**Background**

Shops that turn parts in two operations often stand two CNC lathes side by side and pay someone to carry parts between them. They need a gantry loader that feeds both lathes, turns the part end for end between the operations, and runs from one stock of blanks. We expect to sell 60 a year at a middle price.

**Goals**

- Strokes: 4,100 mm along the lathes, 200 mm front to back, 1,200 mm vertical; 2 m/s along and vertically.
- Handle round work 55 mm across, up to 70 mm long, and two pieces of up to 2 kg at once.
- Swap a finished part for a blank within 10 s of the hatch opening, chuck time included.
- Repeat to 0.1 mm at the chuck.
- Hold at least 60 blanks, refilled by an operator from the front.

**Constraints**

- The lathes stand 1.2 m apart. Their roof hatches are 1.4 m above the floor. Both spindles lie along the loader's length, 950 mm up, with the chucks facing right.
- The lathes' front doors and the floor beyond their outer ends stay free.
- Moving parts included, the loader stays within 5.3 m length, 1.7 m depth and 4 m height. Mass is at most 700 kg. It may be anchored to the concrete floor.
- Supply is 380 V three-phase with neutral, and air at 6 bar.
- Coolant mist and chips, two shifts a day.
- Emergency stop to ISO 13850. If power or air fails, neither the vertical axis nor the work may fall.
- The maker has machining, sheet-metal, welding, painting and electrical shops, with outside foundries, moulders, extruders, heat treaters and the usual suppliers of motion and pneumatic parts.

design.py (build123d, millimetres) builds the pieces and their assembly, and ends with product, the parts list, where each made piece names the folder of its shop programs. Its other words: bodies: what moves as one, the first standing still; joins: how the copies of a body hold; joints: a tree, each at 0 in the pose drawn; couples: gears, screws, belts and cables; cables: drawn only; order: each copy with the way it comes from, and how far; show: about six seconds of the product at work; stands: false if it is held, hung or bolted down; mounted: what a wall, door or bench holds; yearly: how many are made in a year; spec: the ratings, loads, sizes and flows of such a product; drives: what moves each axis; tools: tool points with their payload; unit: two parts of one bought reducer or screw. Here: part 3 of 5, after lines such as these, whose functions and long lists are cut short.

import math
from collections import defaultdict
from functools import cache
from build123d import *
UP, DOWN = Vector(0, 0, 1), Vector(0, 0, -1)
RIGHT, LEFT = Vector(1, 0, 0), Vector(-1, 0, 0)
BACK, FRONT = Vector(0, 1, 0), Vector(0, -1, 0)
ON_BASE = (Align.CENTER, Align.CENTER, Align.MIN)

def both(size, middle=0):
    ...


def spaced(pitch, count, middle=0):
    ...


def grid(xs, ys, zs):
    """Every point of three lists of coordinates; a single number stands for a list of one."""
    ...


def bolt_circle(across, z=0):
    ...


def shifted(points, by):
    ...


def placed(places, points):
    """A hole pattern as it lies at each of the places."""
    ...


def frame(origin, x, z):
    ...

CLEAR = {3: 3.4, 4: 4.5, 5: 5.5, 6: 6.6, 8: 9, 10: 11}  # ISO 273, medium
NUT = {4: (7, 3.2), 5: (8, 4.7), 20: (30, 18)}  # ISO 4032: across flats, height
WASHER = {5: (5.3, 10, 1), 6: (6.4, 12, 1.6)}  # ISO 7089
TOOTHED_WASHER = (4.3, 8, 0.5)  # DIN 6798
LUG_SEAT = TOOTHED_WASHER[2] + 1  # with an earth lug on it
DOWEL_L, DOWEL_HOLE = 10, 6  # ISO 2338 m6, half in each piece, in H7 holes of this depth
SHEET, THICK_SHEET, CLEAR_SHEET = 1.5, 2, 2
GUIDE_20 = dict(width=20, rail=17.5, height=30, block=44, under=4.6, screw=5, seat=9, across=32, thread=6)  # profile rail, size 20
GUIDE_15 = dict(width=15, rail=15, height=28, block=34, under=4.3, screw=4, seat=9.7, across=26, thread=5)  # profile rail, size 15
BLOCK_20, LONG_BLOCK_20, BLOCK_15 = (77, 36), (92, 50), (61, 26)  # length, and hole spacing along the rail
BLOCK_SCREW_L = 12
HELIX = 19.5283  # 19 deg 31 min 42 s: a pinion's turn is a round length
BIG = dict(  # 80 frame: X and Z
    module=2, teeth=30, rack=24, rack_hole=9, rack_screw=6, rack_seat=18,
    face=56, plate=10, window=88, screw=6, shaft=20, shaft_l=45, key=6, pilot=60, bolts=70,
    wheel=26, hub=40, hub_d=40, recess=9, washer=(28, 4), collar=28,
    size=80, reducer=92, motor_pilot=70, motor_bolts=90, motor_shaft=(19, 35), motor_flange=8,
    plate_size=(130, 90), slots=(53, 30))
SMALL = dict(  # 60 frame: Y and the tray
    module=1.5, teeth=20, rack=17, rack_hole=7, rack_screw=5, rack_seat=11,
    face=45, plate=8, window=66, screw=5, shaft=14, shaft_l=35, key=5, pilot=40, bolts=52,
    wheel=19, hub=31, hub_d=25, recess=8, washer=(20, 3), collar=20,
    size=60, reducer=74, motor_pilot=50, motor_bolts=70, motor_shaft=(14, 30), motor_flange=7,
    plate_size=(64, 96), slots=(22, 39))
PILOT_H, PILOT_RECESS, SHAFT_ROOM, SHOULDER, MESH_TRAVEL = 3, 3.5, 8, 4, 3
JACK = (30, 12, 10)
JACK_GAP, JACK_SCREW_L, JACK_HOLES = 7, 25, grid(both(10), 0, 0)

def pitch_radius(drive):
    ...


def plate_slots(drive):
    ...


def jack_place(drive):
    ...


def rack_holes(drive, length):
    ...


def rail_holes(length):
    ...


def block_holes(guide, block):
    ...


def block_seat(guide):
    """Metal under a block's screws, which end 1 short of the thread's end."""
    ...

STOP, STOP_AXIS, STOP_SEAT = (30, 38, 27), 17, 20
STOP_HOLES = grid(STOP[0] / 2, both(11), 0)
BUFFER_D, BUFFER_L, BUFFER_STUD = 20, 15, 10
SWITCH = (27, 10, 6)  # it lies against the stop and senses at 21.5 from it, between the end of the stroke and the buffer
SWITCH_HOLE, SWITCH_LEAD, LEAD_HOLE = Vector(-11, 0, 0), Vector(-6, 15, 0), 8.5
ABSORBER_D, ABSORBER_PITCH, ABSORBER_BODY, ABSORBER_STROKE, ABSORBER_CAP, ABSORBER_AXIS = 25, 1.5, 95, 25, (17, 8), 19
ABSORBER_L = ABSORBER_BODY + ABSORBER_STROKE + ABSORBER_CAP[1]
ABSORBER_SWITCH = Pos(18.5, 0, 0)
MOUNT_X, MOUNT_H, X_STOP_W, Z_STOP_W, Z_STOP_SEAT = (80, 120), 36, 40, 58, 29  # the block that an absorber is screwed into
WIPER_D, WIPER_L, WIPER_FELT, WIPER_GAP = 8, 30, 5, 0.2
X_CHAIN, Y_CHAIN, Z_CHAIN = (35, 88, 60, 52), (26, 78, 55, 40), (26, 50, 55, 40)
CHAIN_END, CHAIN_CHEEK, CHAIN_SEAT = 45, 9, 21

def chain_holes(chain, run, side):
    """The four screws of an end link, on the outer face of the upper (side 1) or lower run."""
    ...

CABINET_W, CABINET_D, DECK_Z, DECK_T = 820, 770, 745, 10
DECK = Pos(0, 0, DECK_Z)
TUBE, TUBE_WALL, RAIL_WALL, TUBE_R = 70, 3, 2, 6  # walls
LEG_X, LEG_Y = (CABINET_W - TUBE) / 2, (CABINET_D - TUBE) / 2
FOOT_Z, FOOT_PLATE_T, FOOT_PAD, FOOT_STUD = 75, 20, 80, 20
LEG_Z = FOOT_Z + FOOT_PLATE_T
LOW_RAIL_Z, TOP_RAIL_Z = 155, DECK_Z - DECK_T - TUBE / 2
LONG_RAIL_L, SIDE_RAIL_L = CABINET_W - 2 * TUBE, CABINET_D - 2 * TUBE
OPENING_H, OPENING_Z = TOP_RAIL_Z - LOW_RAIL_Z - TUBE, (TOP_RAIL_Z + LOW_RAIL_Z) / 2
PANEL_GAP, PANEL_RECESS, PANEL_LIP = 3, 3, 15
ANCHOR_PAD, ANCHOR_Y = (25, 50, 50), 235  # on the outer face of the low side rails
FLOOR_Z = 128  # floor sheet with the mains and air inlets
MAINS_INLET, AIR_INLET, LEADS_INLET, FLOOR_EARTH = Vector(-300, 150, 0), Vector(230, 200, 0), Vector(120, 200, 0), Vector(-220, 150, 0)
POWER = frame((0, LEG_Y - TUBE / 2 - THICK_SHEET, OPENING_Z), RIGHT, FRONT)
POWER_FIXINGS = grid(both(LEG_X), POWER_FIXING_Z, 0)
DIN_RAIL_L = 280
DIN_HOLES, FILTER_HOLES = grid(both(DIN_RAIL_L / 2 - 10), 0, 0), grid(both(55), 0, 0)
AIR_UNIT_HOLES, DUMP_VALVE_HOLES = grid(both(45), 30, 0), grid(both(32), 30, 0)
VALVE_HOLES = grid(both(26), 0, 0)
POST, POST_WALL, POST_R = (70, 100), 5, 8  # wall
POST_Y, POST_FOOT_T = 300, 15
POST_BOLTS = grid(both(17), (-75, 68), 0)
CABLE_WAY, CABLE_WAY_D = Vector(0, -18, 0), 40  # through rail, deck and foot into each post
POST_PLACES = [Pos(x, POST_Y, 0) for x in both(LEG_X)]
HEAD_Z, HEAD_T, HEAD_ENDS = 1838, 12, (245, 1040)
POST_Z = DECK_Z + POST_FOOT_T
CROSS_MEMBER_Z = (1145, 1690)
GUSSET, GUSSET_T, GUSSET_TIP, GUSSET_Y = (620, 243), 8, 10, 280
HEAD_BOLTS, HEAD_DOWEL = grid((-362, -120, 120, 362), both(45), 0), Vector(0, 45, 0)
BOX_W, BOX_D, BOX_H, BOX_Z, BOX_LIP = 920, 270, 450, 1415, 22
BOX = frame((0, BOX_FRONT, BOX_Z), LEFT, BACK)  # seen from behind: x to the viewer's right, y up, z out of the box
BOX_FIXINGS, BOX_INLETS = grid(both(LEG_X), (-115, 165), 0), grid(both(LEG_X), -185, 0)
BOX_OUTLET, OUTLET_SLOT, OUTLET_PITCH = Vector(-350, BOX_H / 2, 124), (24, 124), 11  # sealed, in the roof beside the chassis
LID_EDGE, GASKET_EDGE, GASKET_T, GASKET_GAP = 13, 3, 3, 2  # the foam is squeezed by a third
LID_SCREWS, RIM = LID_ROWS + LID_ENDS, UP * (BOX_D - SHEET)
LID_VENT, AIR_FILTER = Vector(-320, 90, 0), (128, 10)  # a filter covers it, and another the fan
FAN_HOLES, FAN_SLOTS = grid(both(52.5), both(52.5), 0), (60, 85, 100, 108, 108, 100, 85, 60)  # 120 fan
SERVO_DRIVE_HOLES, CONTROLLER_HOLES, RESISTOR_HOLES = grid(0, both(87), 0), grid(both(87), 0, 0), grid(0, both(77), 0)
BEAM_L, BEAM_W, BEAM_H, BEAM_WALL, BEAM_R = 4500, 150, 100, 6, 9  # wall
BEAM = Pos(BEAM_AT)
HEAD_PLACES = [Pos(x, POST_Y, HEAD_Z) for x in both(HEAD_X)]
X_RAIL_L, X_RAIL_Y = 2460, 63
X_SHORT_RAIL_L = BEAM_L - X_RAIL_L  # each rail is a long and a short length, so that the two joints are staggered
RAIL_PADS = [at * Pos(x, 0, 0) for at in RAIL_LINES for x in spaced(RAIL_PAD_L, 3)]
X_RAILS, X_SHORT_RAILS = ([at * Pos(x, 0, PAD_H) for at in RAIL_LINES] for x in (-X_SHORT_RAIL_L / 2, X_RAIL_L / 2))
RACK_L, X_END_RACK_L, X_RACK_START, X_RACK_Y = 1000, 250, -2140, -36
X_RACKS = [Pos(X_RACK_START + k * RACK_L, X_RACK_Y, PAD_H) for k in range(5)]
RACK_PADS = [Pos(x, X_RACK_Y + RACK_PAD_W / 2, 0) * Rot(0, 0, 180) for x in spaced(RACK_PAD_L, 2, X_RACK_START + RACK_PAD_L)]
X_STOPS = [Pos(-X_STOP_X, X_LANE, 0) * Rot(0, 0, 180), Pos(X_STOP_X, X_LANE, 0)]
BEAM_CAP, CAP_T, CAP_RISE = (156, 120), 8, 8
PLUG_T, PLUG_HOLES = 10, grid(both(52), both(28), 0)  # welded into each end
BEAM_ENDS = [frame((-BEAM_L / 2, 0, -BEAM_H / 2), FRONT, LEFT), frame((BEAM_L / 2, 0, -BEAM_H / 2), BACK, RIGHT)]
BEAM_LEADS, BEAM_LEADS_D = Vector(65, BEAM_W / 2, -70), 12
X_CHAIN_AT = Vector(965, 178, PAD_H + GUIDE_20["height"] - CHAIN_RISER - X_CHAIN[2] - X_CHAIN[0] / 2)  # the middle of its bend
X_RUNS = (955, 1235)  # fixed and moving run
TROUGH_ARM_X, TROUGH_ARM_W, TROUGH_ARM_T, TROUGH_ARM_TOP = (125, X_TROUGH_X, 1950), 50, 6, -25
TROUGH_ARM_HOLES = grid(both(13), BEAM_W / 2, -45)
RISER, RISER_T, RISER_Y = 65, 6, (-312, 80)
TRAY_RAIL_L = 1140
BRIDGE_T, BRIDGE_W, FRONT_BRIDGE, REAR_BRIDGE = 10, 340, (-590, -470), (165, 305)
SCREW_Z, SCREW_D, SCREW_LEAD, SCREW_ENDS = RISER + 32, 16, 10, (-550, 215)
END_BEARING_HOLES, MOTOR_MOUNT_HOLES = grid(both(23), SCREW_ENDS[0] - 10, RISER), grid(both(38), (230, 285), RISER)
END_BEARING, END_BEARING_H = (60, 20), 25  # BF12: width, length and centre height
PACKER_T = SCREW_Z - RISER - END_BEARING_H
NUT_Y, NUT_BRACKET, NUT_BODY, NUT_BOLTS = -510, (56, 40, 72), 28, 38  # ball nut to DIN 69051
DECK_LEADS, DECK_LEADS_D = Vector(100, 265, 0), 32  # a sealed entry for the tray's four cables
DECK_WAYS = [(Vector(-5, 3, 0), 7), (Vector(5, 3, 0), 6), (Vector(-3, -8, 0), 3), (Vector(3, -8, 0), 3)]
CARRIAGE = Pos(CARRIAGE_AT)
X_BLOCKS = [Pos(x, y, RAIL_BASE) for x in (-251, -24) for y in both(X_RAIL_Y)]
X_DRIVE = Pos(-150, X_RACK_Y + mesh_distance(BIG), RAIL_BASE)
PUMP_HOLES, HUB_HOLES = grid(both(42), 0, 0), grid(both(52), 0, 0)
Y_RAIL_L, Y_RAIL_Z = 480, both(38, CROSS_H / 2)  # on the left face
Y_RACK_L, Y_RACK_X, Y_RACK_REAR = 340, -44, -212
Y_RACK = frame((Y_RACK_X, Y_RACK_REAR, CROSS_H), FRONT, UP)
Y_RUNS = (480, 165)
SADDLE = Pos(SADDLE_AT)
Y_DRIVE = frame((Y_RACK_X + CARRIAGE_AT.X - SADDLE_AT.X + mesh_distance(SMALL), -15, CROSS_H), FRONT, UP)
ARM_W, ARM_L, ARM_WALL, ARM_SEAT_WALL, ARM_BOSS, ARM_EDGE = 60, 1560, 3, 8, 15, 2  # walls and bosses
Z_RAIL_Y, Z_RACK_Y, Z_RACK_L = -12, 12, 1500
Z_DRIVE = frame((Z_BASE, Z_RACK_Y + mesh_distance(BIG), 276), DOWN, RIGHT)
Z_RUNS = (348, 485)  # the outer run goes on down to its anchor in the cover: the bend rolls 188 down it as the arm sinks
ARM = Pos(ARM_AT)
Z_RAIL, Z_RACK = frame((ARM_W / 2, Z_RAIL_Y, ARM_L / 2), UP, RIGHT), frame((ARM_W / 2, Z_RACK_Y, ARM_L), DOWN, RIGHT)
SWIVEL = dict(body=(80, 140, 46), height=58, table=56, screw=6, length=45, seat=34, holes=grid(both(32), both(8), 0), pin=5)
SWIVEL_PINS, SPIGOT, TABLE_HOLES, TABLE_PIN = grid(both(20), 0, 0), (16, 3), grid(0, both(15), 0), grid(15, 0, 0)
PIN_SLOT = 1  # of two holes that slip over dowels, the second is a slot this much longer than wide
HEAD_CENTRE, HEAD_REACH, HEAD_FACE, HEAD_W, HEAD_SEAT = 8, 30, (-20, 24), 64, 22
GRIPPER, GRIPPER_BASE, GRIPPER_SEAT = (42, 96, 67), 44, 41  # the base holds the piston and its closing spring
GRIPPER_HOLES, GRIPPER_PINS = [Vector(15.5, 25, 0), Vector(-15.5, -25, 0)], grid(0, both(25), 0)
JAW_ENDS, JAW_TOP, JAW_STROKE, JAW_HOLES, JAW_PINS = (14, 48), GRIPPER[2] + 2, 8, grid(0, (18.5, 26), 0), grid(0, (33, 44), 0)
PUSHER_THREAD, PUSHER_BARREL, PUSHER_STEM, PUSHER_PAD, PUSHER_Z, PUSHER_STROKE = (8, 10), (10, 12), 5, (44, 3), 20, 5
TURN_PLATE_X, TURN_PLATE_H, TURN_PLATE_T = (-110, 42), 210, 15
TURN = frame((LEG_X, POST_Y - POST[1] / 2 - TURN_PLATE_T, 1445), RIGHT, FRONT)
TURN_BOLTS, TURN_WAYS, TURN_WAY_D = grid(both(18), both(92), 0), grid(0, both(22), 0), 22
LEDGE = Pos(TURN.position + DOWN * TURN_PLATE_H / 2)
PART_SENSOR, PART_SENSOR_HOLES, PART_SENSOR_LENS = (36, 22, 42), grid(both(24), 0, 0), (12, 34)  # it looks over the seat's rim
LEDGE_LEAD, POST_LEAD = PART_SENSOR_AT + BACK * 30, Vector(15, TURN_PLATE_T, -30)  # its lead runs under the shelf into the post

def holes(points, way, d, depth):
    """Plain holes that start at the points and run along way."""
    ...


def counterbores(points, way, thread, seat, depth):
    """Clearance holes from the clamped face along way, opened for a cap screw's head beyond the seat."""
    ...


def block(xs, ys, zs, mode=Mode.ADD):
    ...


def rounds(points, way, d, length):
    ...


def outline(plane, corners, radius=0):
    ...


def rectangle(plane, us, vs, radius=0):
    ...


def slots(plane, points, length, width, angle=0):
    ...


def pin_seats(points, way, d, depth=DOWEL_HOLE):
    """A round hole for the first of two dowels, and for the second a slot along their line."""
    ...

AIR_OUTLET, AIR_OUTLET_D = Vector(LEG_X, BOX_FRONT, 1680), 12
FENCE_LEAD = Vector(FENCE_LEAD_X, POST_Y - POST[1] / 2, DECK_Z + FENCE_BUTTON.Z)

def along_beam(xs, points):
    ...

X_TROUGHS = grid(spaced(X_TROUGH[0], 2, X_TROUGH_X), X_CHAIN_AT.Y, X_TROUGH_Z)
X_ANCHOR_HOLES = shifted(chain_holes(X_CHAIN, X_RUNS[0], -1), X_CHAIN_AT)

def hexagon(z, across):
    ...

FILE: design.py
@cache
def make_foot():
    with BuildPart() as foot:
        r, stud = FOOT_PAD / 2, FOOT_STUD / 2
        revolve(outline(Plane.XZ, [(0, 0), (r - 2, 0), (r, 2), (r, 15), (r - 5, 20), (18, 27), (stud, 27), (stud, 128), (stud - 2, 130), (0, 130)]))
        extrude(hexagon(27, 30), 16)
    return foot.part


# ================================================================ guides, racks and drives, as sold
def rail_section(guide, play=0):
    w, h = guide["width"] / 2 + play, guide["rail"]
    half = [(w, 0), (w, 0.3 * h), (w - 2.5, 0.45 * h), (w - 2.5, 0.55 * h), (w, 0.7 * h), (w, h - 1.5 + play), (w - 1.5, h + play)]
    return outline(Plane.YZ, half + [(-y, z) for y, z in half[::-1]])


def guide_rail(guide, length):
    with BuildPart() as rail:
        extrude(rail_section(guide), length / 2, both=True)
        counterbores(rail_holes(length), UP, guide["screw"], guide["seat"], guide["rail"])
    return rail.part


def guide_block(guide, size):
    """Steel body between two end caps with their wipers."""
    w, length, top = guide["block"] / 2, size[0] / 2, guide["height"]
    with BuildPart() as runner:
        block(both(length - 10), both(w), (guide["under"], top))
        block(both(length), both(w - 0.5), (guide["under"], top - 1))
        extrude(rail_section(guide, 0.05), length, both=True, mode=Mode.SUBTRACT)
        holes(block_holes(guide, size), DOWN, guide["screw"], guide["thread"])
    return runner.part


@cache
def make_x_rail():
    return guide_rail(GUIDE_20, X_RAIL_L)


@cache
def make_x_short_rail():
    return guide_rail(GUIDE_20, X_SHORT_RAIL_L)


@cache
def make_y_rail():
    return guide_rail(GUIDE_15, Y_RAIL_L)


def make_z_rail():
    return guide_rail(GUIDE_20, ARM_L)


@cache
def make_tray_rail():
    return guide_rail(GUIDE_15, TRAY_RAIL_L)


@cache
def make_x_block():
    return guide_block(GUIDE_20, BLOCK_20)


@cache
def make_z_block():
    return guide_block(GUIDE_20, LONG_BLOCK_20)


@cache
def make_small_block():
    return guide_block(GUIDE_15, BLOCK_15)


LEAN = math.tan(math.radians(HELIX))
FLANK = math.atan(math.tan(math.radians(20)) / math.cos(math.radians(HELIX)))  # transverse pressure angle
BACKLASH = 0.2


def tooth_pitch(drive):
    return 2 * math.pi * pitch_radius(drive) / drive["teeth"]


def rack(drive, length):
    """Along x from 0, its back on y = 0, its teeth toward +y."""
    m, side, p = drive["module"], drive["rack"], tooth_pitch(drive)
    tip, root = p / 4 - m * math.tan(FLANK), p / 4 + 1.25 * m * math.tan(FLANK)
    middles = [(k + 0.5) * p for k in range(-2, math.ceil(length / p) + 1)]
    teeth = [(x + dx, y) for x in middles for dx, y in ((-root, side - 2.25 * m), (-tip, side), (tip, side), (root, side - 2.25 * m))]
    with BuildPart() as bar:
        extrude(outline(Plane.XY, [(teeth[0][0], 0), *teeth, (teeth[-1][0], 0)]), side * math.hypot(1, LEAN), dir=Vector(LEAN, 0, 1).normalized())
        with BuildPart(mode=Mode.INTERSECT):
            block((0, length), (-1, side + 1), (-1, side + 1))
            counterbores(shifted(rack_holes(drive, length), DOWN), UP, drive["rack_screw"], drive["rack_seat"] + 1, side + 2)
    return bar.part


@cache
def make_x_rack():
    return rack(BIG, RACK_L)


def make_x_end_rack():
    return rack(BIG, X_END_RACK_L)


def make_y_rack():
    return rack(SMALL, Y_RACK_L)


def make_z_rack():
    return rack(BIG, Z_RACK_L)


def key_box(drive):
    """A parallel key to DIN 6885, on the +x side of the shaft."""
    r, k = drive["shaft"] / 2, drive["key"]
    return (r - 0.6 * k, r + 0.4 * k), both(k / 2), (drive["face"] - drive["shaft_l"] + 3, drive["hub"] - 2)


def pinion(drive):
    r, m, count = pitch_radius(drive), drive["module"], drive["teeth"]
    involute = lambda a: math.tan(a) - a
    half = lambda rho: (tooth_pitch(drive) / 2 - BACKLASH) / 2 / r + involute(FLANK) - involute(math.acos(min(r * math.cos(FLANK) / rho, 1)))
    levels, height = (r - 1.25 * m, r, r + m), drive["wheel"] - 1
    flanks = [[(rho * math.sin(a := (2 * math.pi * k / count + LEAN / r + side * half(rho))), -rho * math.cos(a)) for rho in levels[::-side]] for k in range(count) for side in (-1, 1)]
    with BuildSketch() as teeth:
        with BuildLine():
            for flank, following in zip(flanks, flanks[1:] + flanks[:1]):
                ThreePointArc(*flank)
                Line(flank[-1], following[0])
        make_face()
    with BuildPart() as wheel:
        add(Solid.extrude_linear_with_rotation(teeth.face().moved(Pos(0, 0, 1)), (0, 0, 1), (0, 0, height), math.degrees(height * LEAN / r)))
        rounds([UP * drive["wheel"]], UP, drive["hub_d"], drive["hub"] - drive["wheel"])
        holes([Vector()], UP, drive["washer"][0] + 1, drive["recess"])
        holes([Vector()], UP, drive["shaft"], drive["hub"])
        block((0, key_box(drive)[0][1] + 0.2), both(drive["key"] / 2), (drive["recess"], drive["hub"]), Mode.SUBTRACT)
    return wheel.part


@cache
def make_big_pinion():
    return pinion(BIG)


def make_small_pinion():
    return pinion(SMALL)


def make_key(drive):
    with BuildPart() as bar:
        block(*key_box(drive))
    return bar.part


def reducer_levels(drive):
    """Heights over the reducer's face: the ring gear's two ends; and the diameters of ring and input hub."""
    top = drive["reducer"] - drive["motor_shaft"][1] - 4
    return top - 22, top, drive["size"] - 12, drive["motor_shaft"][0] + 12


def bearing_seat(d, z, mode):
    """A bearing in a bought unit: its inner ring on the shaft, or its room in the case."""
    play = 0.05 if mode == Mode.SUBTRACT else 0
    with Locations((0, 0, z)):
        Cylinder(d / 2 + 4 + play, 6 + 2 * play, mode=mode)


def make_reducer_housing(drive):
    low = reducer_levels(drive)[0]
    with BuildPart() as housing:
        rounds([Vector()], UP, drive["size"], low)
        rounds([Vector()], DOWN, drive["pilot"], PILOT_H)
        holes([DOWN * PILOT_H], UP, drive["collar"] + 0.1, low + PILOT_H)
        for z in (3, low - 5):
            bearing_seat(drive["collar"], z, Mode.SUBTRACT)
        holes(bolt_circle(drive["bolts"]), UP, drive["screw"], 2.3 * drive["screw"])
    return housing.part


def make_ring_gear(drive):
    low, top, ring_d, _ = reducer_levels(drive)
    with BuildPart() as gear:
        rounds([UP * low], UP, drive["size"] - 2, top - low)
        holes([UP * low], UP, ring_d, top - low)
    return gear.part


def make_reducer_adapter(drive):
    _, top, _, hub = reducer_levels(drive)
    end, x = drive["reducer"], drive["size"] / 2
    with BuildPart() as adapter:
        rounds([UP * top], UP, drive["size"], end - top)
        extrude(rectangle(Plane.XY.offset(end), both(x), both(x), 3), -22)
        holes([UP * top], UP, hub + 0.1, end - top)
        bearing_seat(hub, top + 6, Mode.SUBTRACT)
        holes([UP * end], DOWN, drive["motor_pilot"], PILOT_H + 1)
        holes(bolt_circle(drive["motor_bolts"], end), DOWN, drive["screw"], 2.3 * drive["screw"])
    return adapter.part


def sun_d(drive, ratio):
    return reducer_levels(drive)[2] / (ratio - 1)


def make_reducer_output(drive, ratio):
    low, top, ring_d, _ = reducer_levels(drive)
    sun, (xs, ys, zs) = sun_d(drive, ratio), key_box(drive)
    with BuildPart() as shaft:
        rounds([DOWN * drive["shaft_l"]], UP, drive["shaft"], drive["shaft_l"])
        rounds([DOWN * SHOULDER], UP, drive["collar"], SHOULDER + low + 1)
        for z in (3, low - 5):
            bearing_seat(drive["collar"], z, Mode.ADD)
        rounds([UP * (low + 1)], UP, ring_d - 4, 6)
        with Locations((0, 0, low + 7)), PolarLocations((ring_d + sun) / 4, 3):
            Cylinder((ring_d - sun) / 4 - 0.2, top - low - 8, align=ON_BASE)
        block(xs, ys, [z - drive["face"] for z in zs], Mode.SUBTRACT)
        holes([DOWN * drive["shaft_l"]], UP, drive["screw"], 2.7 * drive["screw"])
    return shaft.part


def make_reducer_input(drive, ratio):
    """Sun gear and the clamp hub for the motor's shaft."""
    low, top, _, hub = reducer_levels(drive)
    (d, length), end = drive["motor_shaft"], drive["reducer"]
    with BuildPart() as shaft:
        rounds([UP * (low + 8)], UP, sun_d(drive, ratio), top - low - 8)
        rounds([UP * top], UP, hub, end - top - 6)
        bearing_seat(hub, top + 6, Mode.ADD)
        holes([UP * end], DOWN, d, length + 1)
        block(both(hub), both(0.5), (end - 20, end), Mode.SUBTRACT)
    return shaft.part


def motor_plugs(drive, length):
    """Power and encoder plugs, on the +y side of a motor."""
    return grid(0, drive["size"] / 2 + 8, (length - 45, length - 15))


def make_motor_case(drive, length):
    x, flange_t = drive["size"] / 2, drive["motor_flange"]
    with BuildPart() as case:
        extrude(rectangle(Plane.XY, both(x), both(x), 3), length - 26)
        extrude(rectangle(Plane.XY.offset(length - 26), both(x - 1), both(x - 1), 0.35 * x), 26)
        rounds([Vector()], DOWN, drive["motor_pilot"], PILOT_H)
        holes(bolt_circle(drive["motor_bolts"]), UP, CLEAR[drive["screw"]], flange_t)
        with Locations(*bolt_circle(drive["motor_bolts"] + 12, flange_t)):
            Cylinder(13, length, align=ON_BASE, mode=Mode.SUBTRACT)
        with Locations(*shifted(motor_plugs(drive, length), FRONT)):
            Box(28, 18, 20)
        holes([DOWN * PILOT_H], UP, drive["motor_shaft"][0] + 0.1, length - 8)
        holes([UP * 14.9], UP, x + 1, length - 49.8)
    return case.part


def make_motor_rotor(drive, length):
    d, reach = drive["motor_shaft"]
    with BuildPart() as rotor:
        rounds([DOWN * reach], UP, d, reach + length - 12)
        rounds([UP * 15], UP, drive["size"] / 2, length - 50)
    return rotor.part


@cache
def make_buffer():
    with BuildPart() as buffer:
        rounds([Vector()], UP, BUFFER_D, BUFFER_L)
        fillet(buffer.edges().sort_by(Axis.Z)[-1], 3)
        rounds([Vector()], DOWN, 6, BUFFER_STUD)
    return buffer.part


@cache
def make_absorber():
    cap_d, cap_l = ABSORBER_CAP
    with BuildPart() as absorber:
        rounds([Vector()], DOWN, cap_d, cap_l)
        rounds([Vector()], DOWN, 8, ABSORBER_L)
        rounds([DOWN * ABSORBER_L], UP, ABSORBER_D, ABSORBER_BODY)
        chamfer(absorber.edges().filter_by(GeomType.CIRCLE).filter_by(lambda e: e.radius > 5), 1)
    return absorber.part


@cache
def make_wiper():
    """Its origin is the felt's tip."""
    with BuildPart() as wiper:
        rounds([Vector()], UP, WIPER_D - 1.5, WIPER_FELT)
        rounds([UP * WIPER_FELT], UP, WIPER_D, WIPER_L - WIPER_FELT)
        extrude(hexagon(WIPER_L, 10), -6)
        holes([UP * WIPER_L], DOWN, 4, 5)
    return wiper.part


@cache
def make_limit_switch():
    with BuildPart() as switch:
        block((-SWITCH[0], 0), both(SWITCH[1] / 2), (0, SWITCH[2]))
        counterbores([SWITCH_HOLE], UP, 3, 3, SWITCH[2])
    return switch.part


def chain_run(chain, runs, side, cut, tapped=True):
    """The run of an energy chain that lies still (side -1) or travels (side 1), parted at the height cut. Its links roll from one run to the other"""
    height, width, radius, pitch = chain
    h, w, length = height / 2, width / 2, runs[side > 0]
    links = [Pos(-x, 0, side * radius) for x in range(pitch // 2, length - CHAIN_END, pitch)]
    bend = [Rot(0, angle, 0) * Pos(0, 0, radius) for angle in spaced(45, 4, 90)]
    with BuildPart() as run:
        with BuildSketch(Plane.XZ) as band:
            Circle(radius + h)
            Circle(radius - h, mode=Mode.SUBTRACT)
            Rectangle(2 * radius, 4 * radius, align=(Align.MIN, Align.CENTER), mode=Mode.INTERSECT)
            with Locations((0, side * radius)):
                Rectangle(length, height, align=(Align.MAX, Align.CENTER))
        extrude(amount=w, both=True)
        block((-length, 2 * radius), both(w - 4), both(2 * radius), Mode.SUBTRACT)
        with Locations(*[at * Pos(0, 0, z) for at in links + bend for z in both(h - 2)]):
            Box(0.45 * pitch, width - 4, 3)
        with Locations(*[at * Pos(pitch / 2, y, 0) * Rot(90, 0, 0) for at in links[1:] for y in both(w)]):
            Cylinder(0.3 * height, 2, mode=Mode.SUBTRACT)
        for y in both(w - CHAIN_CHEEK / 2):
            block((-length, CHAIN_END - length), both(CHAIN_CHEEK / 2, y), both(h, side * radius))
        if tapped:
            holes(chain_holes(chain, length, side), DOWN * side, 4, 14)
        else:
            counterbores(chain_holes(chain, length, side), DOWN * side, 4, CHAIN_SEAT, height)
        split(bisect_by=Plane.XY.offset(cut + side * 0.2), keep=Keep.TOP if side > 0 else Keep.BOTTOM)
    return run.part


def inner_face(chain):
    return chain[2] - chain[0] / 2


def make_x_chain(side):
    return chain_run(X_CHAIN, X_RUNS, side, 0.4 - inner_face(X_CHAIN))


def make_y_chain(side):
    return chain_run(Y_CHAIN, Y_RUNS, side, inner_face(Y_CHAIN) - 0.4)


def make_z_chain(side):
    return chain_run(Z_CHAIN, Z_RUNS, side, inner_face(Z_CHAIN) - 0.4, side < 0)


# ---------------------------------------------------------------- ball screw, along y about its own axis
MOUNT_FACE = REAR_BRIDGE[1]


def make_ball_screw():
    front, rear = SCREW_ENDS
    with BuildPart() as screw:
        rounds([BACK * front], BACK, SCREW_D, rear - front)
        rounds([BACK * front], FRONT, 10, 16)
        rounds([BACK * rear], BACK, 12, 38)
        rounds([BACK * rear], BACK, 10, 56)
    return screw.part


def make_ball_nut():
    with BuildPart() as nut:
        rounds([Vector()], FRONT, 48, 10)
        block(both(24), (-10, 0), both(20), Mode.INTERSECT)
        rounds([Vector()], BACK, NUT_BODY, 47)
        holes([FRONT * 10], BACK, SCREW_D + 0.1, 57)
        holes([Vector(p.X, 0, p.Y) for p in bolt_circle(NUT_BOLTS)], FRONT, CLEAR[5], 10)
    return nut.part


def make_end_bearing():
    (width, length), base, y = END_BEARING, -END_BEARING_H, SCREW_ENDS[0]
    with BuildPart() as support:
        block(both(width / 2), (y - length, y - 0.5), (base, base + 10))
        block(both(17), (y - length, y - 0.5), (base, 18))
        holes([BACK * y], FRONT, 10.05, length)
        holes(shifted(END_BEARING_HOLES, UP * (PACKER_T - SCREW_Z)), UP, CLEAR[6], 10)
    return support.part


def make_motor_mount():
    """The fixed bearing pair, a window for the coupling, and the flange for a 60 motor."""
    base, y = RISER - SCREW_Z, SCREW_ENDS[1] + 0.05
    with BuildPart() as mount:
        block(both(46), (y, MOUNT_FACE), (base, base + 10))
        block(both(30), (y, MOUNT_FACE), (base, 30))
        block(both(24), (y + 24.9, MOUNT_FACE - 10), (base + 12, 30), Mode.SUBTRACT)
        holes([BACK * y], BACK, 12.05, 25)
        holes([BACK * MOUNT_FACE], FRONT, SMALL["motor_pilot"], 10)
        holes([Vector(p.X, MOUNT_FACE, p.Y) for p in bolt_circle(SMALL["motor_bolts"])], FRONT, 5, 11)
        holes(shifted(MOTOR_MOUNT_HOLES, DOWN * SCREW_Z), UP, CLEAR[6], 10)
    return mount.part


def make_coupling():
    with BuildPart() as coupling:
        rounds([Vector()], UP, 30, 34)
        holes([Vector()], UP, 10, 17)
        holes([UP * 17], UP, SMALL["motor_shaft"][0], 17)
        for z in (0, 24):
            block((0, 15), both(0.5), (z, z + 10), Mode.SUBTRACT)
    return coupling.part


# ---------------------------------------------------------------- air swivel and gripper
@cache
def make_swivel():
    (width, length, top), bore = SWIVEL["body"], SWIVEL["table"] - 12
    x, y = width / 2, length / 2
    with BuildPart() as body:
        extrude(rectangle(Plane.XY, both(x), both(y), 3), top)
        rounds(grid(both(0.45 * x), y, 0.45 * top), BACK, 0.35 * top, 10)  # shock absorbers
        rounds(grid(both(0.45 * x), -y, 0.45 * top), FRONT, 0.6 * top, 2)  # piston caps
        holes([UP * 8], UP, bore + 0.1, top)
        bearing_seat(bore, top - 12, Mode.SUBTRACT)
        counterbores(SWIVEL["holes"], UP, SWIVEL["screw"], SWIVEL["seat"], top)
        pin_seats(SWIVEL_PINS, UP, SWIVEL["pin"])
    return body.part


@cache
def make_swivel_table():
    top, height, d = SWIVEL["body"][2], SWIVEL["height"], SWIVEL["table"]
    with BuildPart() as table:
        rounds([UP * 9], UP, d - 12, height - 9)
        bearing_seat(d - 12, top - 12, Mode.ADD)
        rounds([UP * height], DOWN, d, height - top - 0.5)
        rounds([UP * height], UP, SPIGOT[0] - 0.04, SPIGOT[1])
        chamfer(table.edges().sort_by(Axis.Z)[-1], 0.5)
        holes(shifted(TABLE_HOLES, UP * height), DOWN, 6, 9.5)
        extrude(slots(Plane.XY.offset(height), TABLE_PIN, 5 + PIN_SLOT, 5), -DOWEL_HOLE, mode=Mode.SUBTRACT)
    return table.part


def t_slot(play, top):
    low, high = GRIPPER[2] - 14 - play, GRIPPER[2] - 6 + play
    half = [(10 + play, low), (10 + play, high), (6 + play, high), (6 + play, top)]
    return outline(Plane.XZ, half + [(-x, z) for x, z in half[::-1]])


@cache
def make_gripper():
    x, y, top = GRIPPER[0] / 2, GRIPPER[1] / 2, GRIPPER[2]
    with BuildPart() as body:
        block(both(x), both(HEAD_W / 2), (0, GRIPPER_BASE))
        block(both(x), both(y), (GRIPPER_BASE, top))
        extrude(t_slot(0.05, top), y, both=True, mode=Mode.SUBTRACT)
        block(both(x), both(JAW_ENDS[0] - JAW_STROKE), (GRIPPER_BASE, top))  # cover over the wedge
        holes([UP * top], DOWN, PUSHER_THREAD[0], PUSHER_THREAD[1] + 2)
        pin_seats(GRIPPER_PINS, UP, 5)
        counterbores(GRIPPER_HOLES, UP, 4, GRIPPER_SEAT, top)
        for side in both(x):
            block(both(2, side), both(2), (0, GRIPPER_BASE), Mode.SUBTRACT)  # switch slots
    return body.part


@cache
def make_jaw():
    with BuildPart() as jaw:
        extrude(t_slot(0, JAW_TOP), JAW_ENDS[1], dir=BACK)
        block(both(11), (0, JAW_ENDS[0]), (0, JAW_TOP), Mode.SUBTRACT)
        holes(shifted(JAW_HOLES, UP * JAW_TOP), DOWN, 4, 10)
        pin_seats(shifted(JAW_PINS[::-1], UP * JAW_TOP), DOWN, 3)
    return jaw.part


@cache
def make_pusher_barrel():
    with BuildPart() as barrel:
        rounds([Vector()], DOWN, *PUSHER_THREAD)
        rounds([Vector()], UP, *PUSHER_BARREL)
        holes([DOWN * PUSHER_STROKE], UP, PUSHER_STEM + 0.1, PUSHER_STROKE + PUSHER_BARREL[1])
    return barrel.part


@cache
def make_pusher():
    """It bears on the work's end face; when the fingers open, its spring seats the work on the chuck's stop."""
    with BuildPart() as pusher:
        rounds([Vector()], UP, PUSHER_STEM, PUSHER_Z)
        rounds([UP * PUSHER_Z], UP, *PUSHER_PAD)
    return pusher.part


# ---------------------------------------------------------------- electrics and air; each stands on z = 0
EAR, VALVE_PORTS = 2, grid(spaced(14, 3), 35, (25, 31))


def eared(size, screws):
    """A cased unit with a lug for each of its M4 screws."""
    width, height, depth = size
    with BuildPart() as unit:
        extrude(rectangle(Plane.XY, both(width / 2), both(height / 2), 2), depth)
        for p in screws:
            block((min(p.X - 6, 0), max(p.X + 6, 0)), (min(p.Y - 6, 0), max(p.Y + 6, 0)), (0, EAR))
        holes(screws, UP, CLEAR[4], EAR)
    return unit.part


SERVO_DRIVE, CONTROLLER, RESISTOR, FILTER, HUB = (50, 160, 150), (160, 120, 60), (40, 140, 22), (96, 60, 45), (92, 26, 22)
HUB_SOCKETS, DUMP_VALVE = grid(spaced(18, 5), 0, HUB[2]), (50, 90, 50)
DIN_UNITS = {"Breaker": (36, 85, 70), "Contactor": (45, 80, 85), "Power supply": (60, 125, 115), "Terminal block": (56, 50, 50), "Safety relay": (45, 100, 115),
             "Drive breakers": (72, 85, 70), "Fuse terminals": (36, 60, 60)}
MAIN_SWITCH, STOP_CONTACTS, DRIVE_PLUGS = (60, 60, 55), (30, 42, 45), dict(zip(("supply", "motor", "torque off", "encoder", "bus"), grid(5, (-50, -20, 5, 30, 55), SERVO_DRIVE[2])))


@cache
def make_servo_drive():
    width, height, depth = SERVO_DRIVE
    with BuildPart() as unit:
        add(eared(SERVO_DRIVE, SERVO_DRIVE_HOLES))
        with Locations(*grid(-width / 2, 0, spaced(12, 8, 60))):
            Box(16, height, 6, mode=Mode.SUBTRACT)  # heat sink
        with Locations(*DRIVE_PLUGS.values()):
            Box(18, 18, 16)  # keyed plugs
    return unit.part


def make_controller():
    with BuildPart() as unit:
        add(eared(CONTROLLER, CONTROLLER_HOLES))
        with Locations(*grid(0, both(45), CONTROLLER[2])):
            Box(140, 12, 20)  # plug-in terminal strips
    return unit.part


@cache
def make_resistor():
    return eared(RESISTOR, RESISTOR_HOLES)


def make_part_sensor():
    d, height = PART_SENSOR_LENS
    with BuildPart() as unit:
        add(eared(PART_SENSOR, PART_SENSOR_HOLES))
        rounds([Vector(0, -PART_SENSOR[1] / 2, height)], FRONT, d, 2)
    return unit.part


def make_filter():
    return eared(FILTER, FILTER_HOLES)


@cache
def make_hub():
    with BuildPart() as unit:
        add(eared((*HUB[:2], HUB[2] - 6), HUB_HOLES))
        rounds(HUB_SOCKETS, DOWN, 15, HUB[2])  # keyed M12 sockets
    return unit.part


@cache
def make_valves():
    with BuildPart() as unit:
        add(eared((42, 70, 36), VALVE_HOLES))
        with Locations(*grid(spaced(14, 3), 0, 36)):
            Box(12, 66, 14, align=ON_BASE)
    return unit.part


def make_air_unit():
    with BuildPart() as unit:
        add(eared((76, 72, 50), AIR_UNIT_HOLES))
        rounds([Vector(0, -36, 26)], FRONT, 38, 70)  # filter bowl
        rounds([Vector(0, 36, 26)], BACK, 32, 35)  # regulator knob
        rounds([Vector(0, 0, 50)], UP, 40, 15)  # gauge with its pressure switch
    return unit.part


def make_dump_valve():
    with BuildPart() as unit:
        add(eared(DUMP_VALVE, DUMP_VALVE_HOLES))
        rounds([Vector(0, -DUMP_VALVE[1] / 2, DUMP_VALVE[2] / 2)], FRONT, 22, 40)  # silencer
    return unit.part


def make_oil_pump():
    with BuildPart() as unit:
        add(eared((72, 56, 30), PUMP_HOLES))
        rounds([UP * 30], UP, 54, 45)  # reservoir
    return unit.part


@cache
def make_din_rail():
    """Top hat rail 35 x 7.5 to IEC 60715."""
    half = [(13.5, 0), (13.5, 6.5), (17.5, 6.5), (17.5, 7.5), (12.5, 7.5), (12.5, 1)]
    with BuildPart() as rail:
        extrude(outline(Plane.YZ, half + [(-y, z) for y, z in half[::-1]]), DIN_RAIL_L / 2, both=True)
        holes(DIN_HOLES, UP, CLEAR[4], 1)
    return rail.part


@cache
def make_din_unit(name):
    """A device that clips onto a top hat rail."""
    width, height, depth = DIN_UNITS[name]
    xs = both(width / 2)
    with BuildPart() as unit:
        block(xs, both(height / 2), (7.5, 0.75 * depth))
        block(xs, both(min(22.5, height / 2 - 8)), (7.5, depth))
        for side in (-1, 1):
            extrude(outline(Plane.YZ, [(side * y, z) for y, z in ((17.5, 7.5), (17.5, 6.5), (17, 6.5), (17.8, 4.5), (19, 4.5), (19, 7.5))]), width / 2, both=True)
    return unit.part


def bushed(front, bush, behind=12):
    """A panel fitting: diameters and heights before the panel, and a threaded bush through it."""
    with BuildPart() as fitting:
        rounds([Vector()], DOWN, bush, behind)
        for d, height in front:
            rounds([Vector()], UP, d, height)
    return fitting.part


def make_switch_handle():
    with BuildPart() as handle:
        add(bushed([(46, 14)], 22))
        block(both(32), both(32), (0, 4))
        block(both(6), both(23), (0, 30))
    return handle.part


@cache
def make_stop_button():
    with BuildPart() as button:
        add(bushed([(30, 8), (18, 22)], 22))
        rounds([UP * 20], UP, 40, 12)
        fillet(button.edges().sort_by(Axis.Z)[-1], 7)
    return button.part


def make_contact_block(size):
    """Behind a panel, screwed onto the bush of its handle or button."""
    with BuildPart() as contacts:
        block(both(size[0] / 2), both(size[1] / 2), (-size[2], 0))
        holes([Vector()], DOWN, 22, 14)
    return contacts.part


@cache
def make_socket():
    with BuildPart() as socket:
        add(bushed([(30, 3), (23, 18)], 22, 16))
        holes([UP * 18], DOWN, 18, 12)
        block(both(1.5), (7, 10), (5, 18))  # key
    return socket.part


@cache
def make_inlet(bore):
    with BuildPart() as fitting:
        add(bushed([(22, 24)], 20, 14))
        extrude(hexagon(0, 24), 5)
        holes([DOWN * 14], UP, bore, 38)
    return fitting.part


def make_fan():
    with BuildPart() as fan:
        extrude(rectangle(Plane.XY, both(60), both(60), 5), -25)
        holes([Vector()], DOWN, 114, 25)
        rounds([Vector()], DOWN, 44, 25)
        with Locations((0, 0, -12)), PolarLocations(39, 7), Locations(Rot(35, 0, 0)):
            Box(39, 22, 1.5)
        holes(FAN_HOLES, DOWN, 4, 12)
    return fan.part


@cache
def make_air_filter():
    """A louvred frame over a filter mat."""
    size, t = AIR_FILTER
    with BuildPart() as grille:
        extrude(rectangle(Plane.XY, both(size / 2), both(size / 2), 5), t)
        holes([Vector()], UP, 114, t - 3)
        with Locations(*grid(0, spaced(10, 9), t)):
            Box(90, 5, 6, mode=Mode.SUBTRACT)
        holes(FAN_HOLES, UP, CLEAR[4], t)
    return grille.part


def make_lid_gasket():
    with BuildPart() as gasket:
        extrude(rectangle(Plane.XY, both(BOX_W / 2 - GASKET_EDGE), both(BOX_H / 2 - GASKET_EDGE)), -GASKET_T)
        extrude(rectangle(Plane.XY, both(BOX_W / 2 - BOX_LIP), both(BOX_H / 2 - BOX_LIP)), -GASKET_T, mode=Mode.SUBTRACT)
        holes(LID_SCREWS, DOWN, CLEAR[5], GASKET_T)
    return gasket.part


SIZE = {"x motor": 7, "x encoder": 6, "signals": 7, "y motor": 7, "y encoder": 6, "z motor": 7, "z brake": 5, "z encoder": 6, "air": 8, "oil": 4}
ROOF_CABLES = {"left limit": 3, "right limit": 3, **dict(list(SIZE.items())[:-2])}
ROOF_LANES = dict(zip(ROOF_CABLES, spaced(OUTLET_PITCH, len(ROOF_CABLES))))


def make_roof_entry():
    """A membrane that seals round each cable."""
    width, length = OUTLET_SLOT
    with BuildPart() as entry:
        extrude(slots(Plane.XY, [Vector()], length, width), -SHEET)
        extrude(slots(Plane.XY, [Vector()], length + 8, width + 8), 5)
        extrude(slots(Plane.XY.offset(-SHEET), [Vector()], length + 1.4, width + 1.4), -2)
        for name, d in ROOF_CABLES.items():
            holes([Vector(ROOF_LANES[name], 0, 5)], DOWN, d, 10)
    return entry.part


def make_deck_entry():
    with BuildPart() as entry:
        add(make_cable_bush(DECK_LEADS_D, DECK_T))
        rounds([Vector()], UP, DECK_LEADS_D + 6, 5)
        for p, d in DECK_WAYS:
            holes([p], UP, d, 5)
    return entry.part


@cache
def make_cable_bush(d, wall):
    """A rubber grommet: its flange lies before the wall, and its barb snaps out behind it."""
    r = d / 2
    with BuildPart() as bush:
        revolve(outline(Plane.XZ, [(r - 1, 1.5), (r + 1.5, 1.5), (r + 1.5, 0), (r, 0), (r, -wall), (r + 0.6, -wall), (r - 0.4, -wall - 2), (r - 1, -wall - 2)]))
    return bush.part


@cache
def make_earth_lug():
    with BuildPart() as lug:
        rounds([Vector()], UP, 9, 1)
        block(both(3), (0, 10), (0, 1))
        block(both(3), (8, 18), (0, 6))
        holes([Vector()], UP, 4.3, 1)
    return lug.part


# ================================================================ places, bodies and the order of assembly
AT, BODIES, JOINS, BUSHES = defaultdict(list), defaultdict(list, frame=[]), [], {}
HERE = Location()


def way_of(at, way=UP):
    """A direction of a placed piece, as it points in the product."""
    return placed([at], [way])[0] - at.position


def fit(body, name, places, way=UP, travel=60):
    """A step that puts copies of one piece in their places; way is where they come from, or a list of moves outward."""
    places = places if isinstance(places, list) else [places]
    copies = [f"{name}-{len(AT[name]) + k + 1}" for k in range(len(places))]
    AT[name] += places
    BODIES[body] += copies
    return {"put": copies, **coming(way, travel)}


def coming(way, travel):
    numbers = lambda v: [round(c, 4) for c in v]
    return {"path": [numbers(move) for move in way]} if isinstance(way, list) else {"from": numbers(way), "travel": travel}


def together(*steps):
    """The parts of one bought unit go in at once."""
    return {**steps[0], "put": [copy for step in steps for copy in step["put"]]}


def built_aside(name, steps, way, travel=0):
    return [{"group": name, "steps": steps}, {"put": ["@" + name], **coming(way, travel)}]


def screws(body, name, at, points, seat=0, up=UP, travel=70, then=None):
    """Screws, nuts or washers in a hole pattern; they bear at seat from it, on the side up."""
    way = way_of(at, up)
    places = [Plane(p, z_dir=way).location for p in placed([at], shifted(points, up * seat))]
    return fit(body, name, places, [way * travel, then] if then else way, travel)


def joined(step, how, *others):
    """Joins each copy of a step to the others; of a list, it takes the one in its own turn."""
    JOINS.extend([copy, other[k] if isinstance(other, list) else other, how] for k, copy in enumerate(step["put"]) for other in others)
    return step


def welded(name, places, way, travel, *others):
    return joined(fit("frame", name, places, way, travel), "weld", *others)


def numbered(name, *numbers):
    return [f"{name}-{n}" for n in numbers]


def places_of(points, at=HERE):
    return [at * Pos(p) for p in points]


def screwed_on(body, name, at, screw, points, seat, travel=60):
    """A piece that is set down along its own z and screwed from there."""
    return [fit(body, name, at, way_of(at), travel), screws(body, screw, at, points, seat)]


def eared_on(body, name, at, points):
    return screwed_on(body, name, at, "Cap screw M4x8", points, EAR, 200)


def cable_bushes(size, at, points, wall, up=UP, then=None, body="frame"):
    """size: the hole, and the thickness of its wall."""
    name = "Cable bush {:g}x{:g}".format(*size)
    BUSHES[name] = size
    return joined(screws(body, name, at, points, 0, up, 20, then), "snap", wall)


def clinch_nuts(d, at, points, t, sheet):
    """Pressed into the far side of a sheet."""
    return joined(screws("frame", f"Clinch nut M{d}", at, points, t, DOWN, 10), "press", sheet)


def rivet_nuts(at, points, tubes):
    return joined(screws("frame", "Rivet nut M6", at, points, 0, UP, 30), "press", tubes)


def earthed(at, travel=20):
    """A toothed washer bites through to the metal under the lug."""
    return [fit("frame", "Toothed washer", at, way_of(at), travel), fit("frame", "Earth lug", at * Pos(0, 0, TOOTHED_WASHER[2]), way_of(at), travel)]


def earth_stud(at, t=SHEET, travel=20):
    """A screw from outside through a sheet, with its lug and nut inside."""
    inside = at * Pos(0, 0, -t) * Rot(0, 180, 0)
    return [screws("frame", "Button screw M4x10", at, [Vector()], 0, UP, 20), *earthed(inside, travel), screws("frame", "Nut M4", inside, [Vector()], LUG_SEAT, UP, travel)]


def stops(body, places, walls, t):
    steps = []
    for at, wall in zip(places, walls):
        steps += [cable_bushes((LEAD_HOLE, t), at, [SWITCH_LEAD], wall, body=body)]
        steps += screwed_on(body, "Limit switch", at, "Cap screw M3x10", [SWITCH_HOLE], 3)
        with_buffer = [fit(body, "Stop", at), screws(body, "Buffer", at, [UP * STOP_AXIS], 0, LEFT, 15)]
        steps += built_aside(f"stop {len(AT['Stop'])}", with_buffer, way_of(at), 60)
        steps += [screws(body, "Cap screw M6x30", at, STOP_HOLES, STOP_SEAT)]
    return steps

def absorbers(body, places, wall, t):
    """Each is screwed into its stop until its tip stands right, and locked by its nut."""
    steps = []
    for at in places:
        switch, axis = at * ABSORBER_SWITCH, [UP * ABSORBER_AXIS]
        steps += [cable_bushes((LEAD_HOLE, t), switch, [SWITCH_LEAD], wall, body=body)]
        steps += screwed_on(body, "Limit switch", switch, "Cap screw M3x10", [SWITCH_HOLE], 3)
        with_nut = [screws(body, "Shock absorber", at, axis, 0, LEFT), fit(body, "Absorber nut", at * frame(axis[0] + RIGHT * MOUNT_X[0], BACK, LEFT), way_of(at, RIGHT), 70)]
        steps += built_aside(f"absorber {len(AT['Absorber nut'])}", with_nut, [way_of(at, LEFT) * 50, way_of(at) * 100])
    return steps


def dowels(body, d, at, points, into, up=UP):
    """Pressed into a made piece on the bench; they slip into the piece that it meets."""
    return joined(screws(body, f"Dowel {d}x{DOWEL_L}", at, points, -DOWEL_L / 2, up, 20), "press", into)


def block_screws(body, at, points, guide, up=UP, travel=70):
    return screws(body, f"Cap screw M{guide['screw']}x{BLOCK_SCREW_L}", at, points, block_seat(guide), up, travel)


def rails(body, name, places, guide, length, screw):
    return [step for at in places for step in screwed_on(body, name, at, screw, rail_holes(length), guide["seat"])]


def racks(body, name, places, drive, length, screw):
    return [step for at in places for step in screwed_on(body, name, at, screw, rack_holes(drive, length), drive["rack_seat"])]


# ---------------------------------------------------------------- cabinet and column
LEGS = grid(both(LEG_X), both(LEG_Y), 0)
PANEL_X, PANEL_Y = CABINET_W / 2 - PANEL_RECESS, CABINET_D / 2 - PANEL_RECESS
PANELS = [frame(way * reach + UP * OPENING_Z, UP.cross(way), way) for way, reach in ((FRONT, PANEL_Y), (BACK, PANEL_Y), (RIGHT, PANEL_X), (LEFT, PANEL_X))]
OPENINGS = [LONG_RAIL_L, LONG_RAIL_L, SIDE_RAIL_L, SIDE_RAIL_L]


def cabinet():
    front, rear = numbered("Front leg", 1, 2), numbered("Rear leg", 1, 2)
    steps = [
        fit("frame", "Front leg", places_of(grid(both(LEG_X), -LEG_Y, LEG_Z)), UP, 700),
        fit("frame", "Rear leg", places_of(grid(both(LEG_X), LEG_Y, LEG_Z)), UP, 700),
        welded("Long rail", places_of(grid(0, -LEG_Y, (LOW_RAIL_Z, TOP_RAIL_Z))), FRONT, 100, *front),
        welded("Long rail", places_of(grid(0, LEG_Y, (LOW_RAIL_Z, TOP_RAIL_Z))), BACK, 100, *rear),
        welded("Low side rail", places_of(grid(both(LEG_X), 0, LOW_RAIL_Z)), DOWN, 120, front, rear),
        welded("Top side rail", places_of(grid(both(LEG_X), 0, TOP_RAIL_Z)), UP, 100, front, rear),
        welded("Floor", Pos(0, 0, FLOOR_Z), DOWN, 60, *numbered("Long rail", 1, 3), *numbered("Low side rail", 1, 2)),
        *[welded("Anchor pad", [frame((side * CABINET_W / 2, y, LOW_RAIL_Z), RIGHT * side, UP) for y in both(ANCHOR_Y)], RIGHT * side, 60, rail)
          for side, rail in zip((-1, 1), numbered("Low side rail", 1, 2))],
        welded("Foot plate", places_of(shifted(LEGS, UP * FOOT_Z)), DOWN, 30, [front[0], rear[0], front[1], rear[1]]),
        welded("Deck", DECK, UP, 30, *front, *rear, *numbered("Long rail", 2, 4), *numbered("Top side rail", 1, 2)),
    ]
    posts_beside = [front, rear[::-1], [front[1], rear[1]], [rear[0], front[0]]]
    for at, opening, (left, right) in zip(PANELS, OPENINGS, posts_beside):
        corners = grid(both(opening / 2), both(OPENING_H / 2), -SHEET)
        tabs = [at * Pos(p) * Rot(0, 0, turn) for p, turn in zip(corners, (0, 270, 90, 180))]
        steps.append(welded("Panel tab", tabs, way_of(at), 30, [left, left, right, right]))
    steps += [
        rivet_nuts(POWER * Pos(0, 0, -THICK_SHEET), POWER_FIXINGS, numbered("Rear leg", 1, 1, 2, 2)),
        cable_bushes((CABLE_WAY_D, RAIL_WALL), Pos(0, 0, TOP_RAIL_Z - TUBE / 2), placed(POST_PLACES, [CABLE_WAY]), numbered("Top side rail", 1, 2), DOWN),
        *earth_stud(Pos(FLOOR_EARTH + UP * FLOOR_Z) * Rot(180, 0, 0), THICK_SHEET, 200),
    ]
    feet = [fit("frame", "Foot", places_of(LEGS)), screws("frame", "Nut M20", HERE, LEGS, FOOT_Z - NUT[20][1], UP, 90)]
    return steps + built_aside("feet", feet, DOWN, 70)


def column():
    posts, feet = ["Left post-1", "Right post-1"], numbered("Post foot", 1, 2)
    steps = [
        fit("frame", "Post foot", [DECK * at for at in POST_PLACES]),
        welded("Left post", Pos(0, 0, POST_Z) * POST_PLACES[0], UP, 30, feet[0]),
        welded("Right post", Pos(0, 0, POST_Z) * POST_PLACES[1], UP, 30, feet[1]),
        welded("Cross member", places_of(grid(0, POST_Y, CROSS_MEMBER_Z)), FRONT, 160, *posts),
        welded("Head plate", HEAD_PLACES, UP, 30, posts),
        welded("Gusset", [frame((side * (LEG_X + POST[0] / 2), GUSSET_Y, HEAD_Z), RIGHT * side, FRONT * side) for side in (-1, 1)], FRONT, 100, posts, numbered("Head plate", 1, 2)),
    ]
    pins = places_of(placed(HEAD_PLACES, [HEAD_DOWEL + UP]))
    return built_aside("column", steps, UP, 40) + [
        joined(fit("frame", "Deck entry", DECK * Pos(DECK_LEADS), UP, 20), "snap", "Deck-1"),
        cable_bushes((LEAD_HOLE, POST_WALL), HERE, [FENCE_LEAD, *placed([LEDGE], [POST_LEAD])], posts, FRONT),
        cable_bushes((TURN_WAY_D, POST_WALL), TURN * Pos(0, 0, -TURN_PLATE_T), TURN_WAYS, posts[1]),
        cable_bushes((AIR_OUTLET_D, POST_WALL), HERE, [AIR_OUTLET], posts[1], BACK),
        rivet_nuts(BOX, BOX_FIXINGS, [posts[1], posts[1], posts[0], posts[0]]),
        screws("frame", "Cap screw M10x25", DECK, placed(POST_PLACES, POST_BOLTS), POST_FOOT_T),
        joined(fit("frame", "Dowel 8x20", pins, UP, 30), "press", numbered("Head plate", 1, 2)),
    ]


def beam():
    """The weldment is stress relieved and straightened; then its seats and shoulders are milled in line, and tapped last."""
    steps = [
        fit("frame", "Beam", BEAM),
        *[welded("Rail pad", BEAM * at, UP, 30, "Beam-1") for at in RAIL_PADS],
        *[welded("Rack pad", BEAM * at, UP, 30, "Beam-1") for at in RACK_PADS],
        welded("X stop", [BEAM * at for at in X_STOPS], UP, 30, "Beam-1"),
        welded("Beam seat", [at * Pos(0, 0, HEAD_T) for at in HEAD_PLACES], DOWN, 30, "Beam-1"),
        *[welded("Beam plug", BEAM * at, way_of(at), 30, "Beam-1") for at in BEAM_ENDS],
    ]
    lengths, arms = numbered("X trough", 1, 2), places_of(grid(TROUGH_ARM_X, 0, 0), BEAM)
    channel = [
        fit("frame", "X trough", BEAM * Pos(X_TROUGHS[0])),
        welded("X trough arm", arms[:2], DOWN, 140, lengths[0]),
        welded("X trough", BEAM * Pos(X_TROUGHS[1]), UP, 140, "X trough arm-2"),
        welded("X trough arm", arms[2], DOWN, 140, lengths[1]),
    ]
    return [
        *built_aside("beam", steps, UP, 40),
        *[screws("frame", "Cap screw M10x30", HERE, placed(HEAD_PLACES, [p for p in HEAD_BOLTS if p.dot(way) > 0]), 0, DOWN, 45, way * 200) for way in (FRONT, BACK)],
        cable_bushes((BEAM_LEADS_D, BEAM_WALL), BEAM, [BEAM_LEADS], "Beam-1", BACK),
        *rails("frame", "X rail", [BEAM * at for at in X_RAILS], GUIDE_20, X_RAIL_L, "Cap screw M5x16"),
        *rails("frame", "X short rail", [BEAM * at for at in X_SHORT_RAILS], GUIDE_20, X_SHORT_RAIL_L, "Cap screw M5x16"),
        *racks("frame", "X rack", [BEAM * at for at in X_RACKS[:4]], BIG, RACK_L, "Cap screw M6x25"),
        *racks("frame", "X end rack", [BEAM * X_RACKS[4]], BIG, X_END_RACK_L, "Cap screw M6x25"),
        fit("carriage", "X block", [CARRIAGE * at for at in X_BLOCKS], LEFT, BEAM_L / 2 + 50),
        *absorbers("frame", [BEAM * at for at in X_STOPS], "Beam-1", BEAM_WALL),
        *[step for at in BEAM_ENDS for step in screwed_on("frame", "Beam cap", BEAM * at, "Sunk screw M5x20", PLUG_HOLES, CAP_T)],
        *built_aside("x trough", channel, BACK, 200),
        screws("frame", "Cap screw M6x12", BEAM, along_beam(TROUGH_ARM_X, TROUGH_ARM_HOLES), TROUGH_ARM_T, BACK, 200),
        together(fit("frame", "X chain fixed run", BEAM * Pos(X_CHAIN_AT), UP, 200), fit("carriage", "X chain moving run", BEAM * Pos(X_CHAIN_AT))),
        screws("frame", "Cap screw M4x12", BEAM, X_ANCHOR_HOLES, THICK_SHEET, DOWN),
    ]


# ---------------------------------------------------------------- the three rack drives
DRIVES = {  # axis: sizes, the body that carries it, its place, its rack's place
    "x": (BIG, "carriage", CARRIAGE * X_DRIVE, BEAM * X_RACKS[0]),
    "y": (SMALL, "saddle", SADDLE * Y_DRIVE, CARRIAGE * Y_RACK),
    "z": (BIG, "saddle", SADDLE * Z_DRIVE, ARM * Z_RACK),
}


def motor_place(axis):
    drive, _, at, _ = DRIVES[axis]
    return at * Pos(0, 0, drive["face"] + drive["reducer"])


def rack_drive(axis):
    """Reducer, plate, pinion and motor are built on the bench; the unit slides in along the rack's teeth, and the jack sets the mesh.
    Every screw of a drive, a guide or a gripper goes in with thread locker."""
    drive, body, at, rack_at = DRIVES[axis]
    size, name, wheel, rotor = "Big" if drive is BIG else "Small", axis.upper(), f"{axis} pinion", f"{axis} rotor"
    up, face, d = way_of(at), at * Pos(0, 0, drive["face"]), drive["screw"]
    mesh = Rot(0, 0, -math.degrees((rack_at.inverse() * at).position.X % tooth_pitch(drive) / pitch_radius(drive)))
    short, long = ("Cap screw M6x20", "Cap screw M6x25") if drive is BIG else ("Cap screw M5x16", "Cap screw M5x20")
    washer_z = drive["recess"] - drive["washer"][1]
    bench = [
        together(*[fit(body, f"{size} {part}", face) for part in ("reducer housing", "ring gear", "reducer adapter")],
                 fit(wheel, f"{size} reducer output", face * mesh), fit(rotor, f"{size} reducer input", face)),
        fit(body, f"{size} drive plate", face, -up),
        screws(body, short, face, bolt_circle(drive["bolts"]), drive["plate"], DOWN),
        fit(wheel, f"{size} spacer", at * Pos(0, 0, drive["hub"]), -up),
        fit(wheel, f"{size} key", at * mesh, way_of(at * mesh, RIGHT), 80),
        fit(wheel, f"{size} pinion", at * mesh, -up),
        fit(wheel, f"{size} end washer", at * Pos(0, 0, washer_z), -up),
        screws(wheel, "Button screw M6x20" if drive is BIG else "Button screw M5x16", at, [UP * washer_z], 0, DOWN),
        together(fit(body, f"{name} motor", motor_place(axis), up), fit(rotor, f"{name} rotor", motor_place(axis))),
        screws(body, short, motor_place(axis), bolt_circle(drive["motor_bolts"]), drive["motor_flange"], UP, 180),
    ]
    JOINS.append([f"{name} rotor-1", bench[0]["put"][-1], "clamp"])
    jack = at * jack_place(drive)
    return [
        *built_aside(f"{axis} drive", bench, [way_of(at, Vector(LEAN, 0, 1)) * drive["rack"], up * 50, UP * 400]),
        screws(body, f"Washer M{d}", at, plate_slots(drive), drive["plate"], UP, 300),
        screws(body, long, at, plate_slots(drive), drive["plate"] + WASHER[d][2], UP, 300),
        *screwed_on(body, "Jack", jack, "Cap screw M4x20", JACK_HOLES, JACK[2]),
        screws(body, f"Set screw M5x{JACK_SCREW_L}", jack, [UP * JACK[2] / 2], JACK_SCREW_L - JACK_GAP - JACK[1] / 2, BACK, 30),
        screws(body, "Nut M5", jack, [UP * JACK[2] / 2], JACK[1] / 2, BACK, 15),
    ]
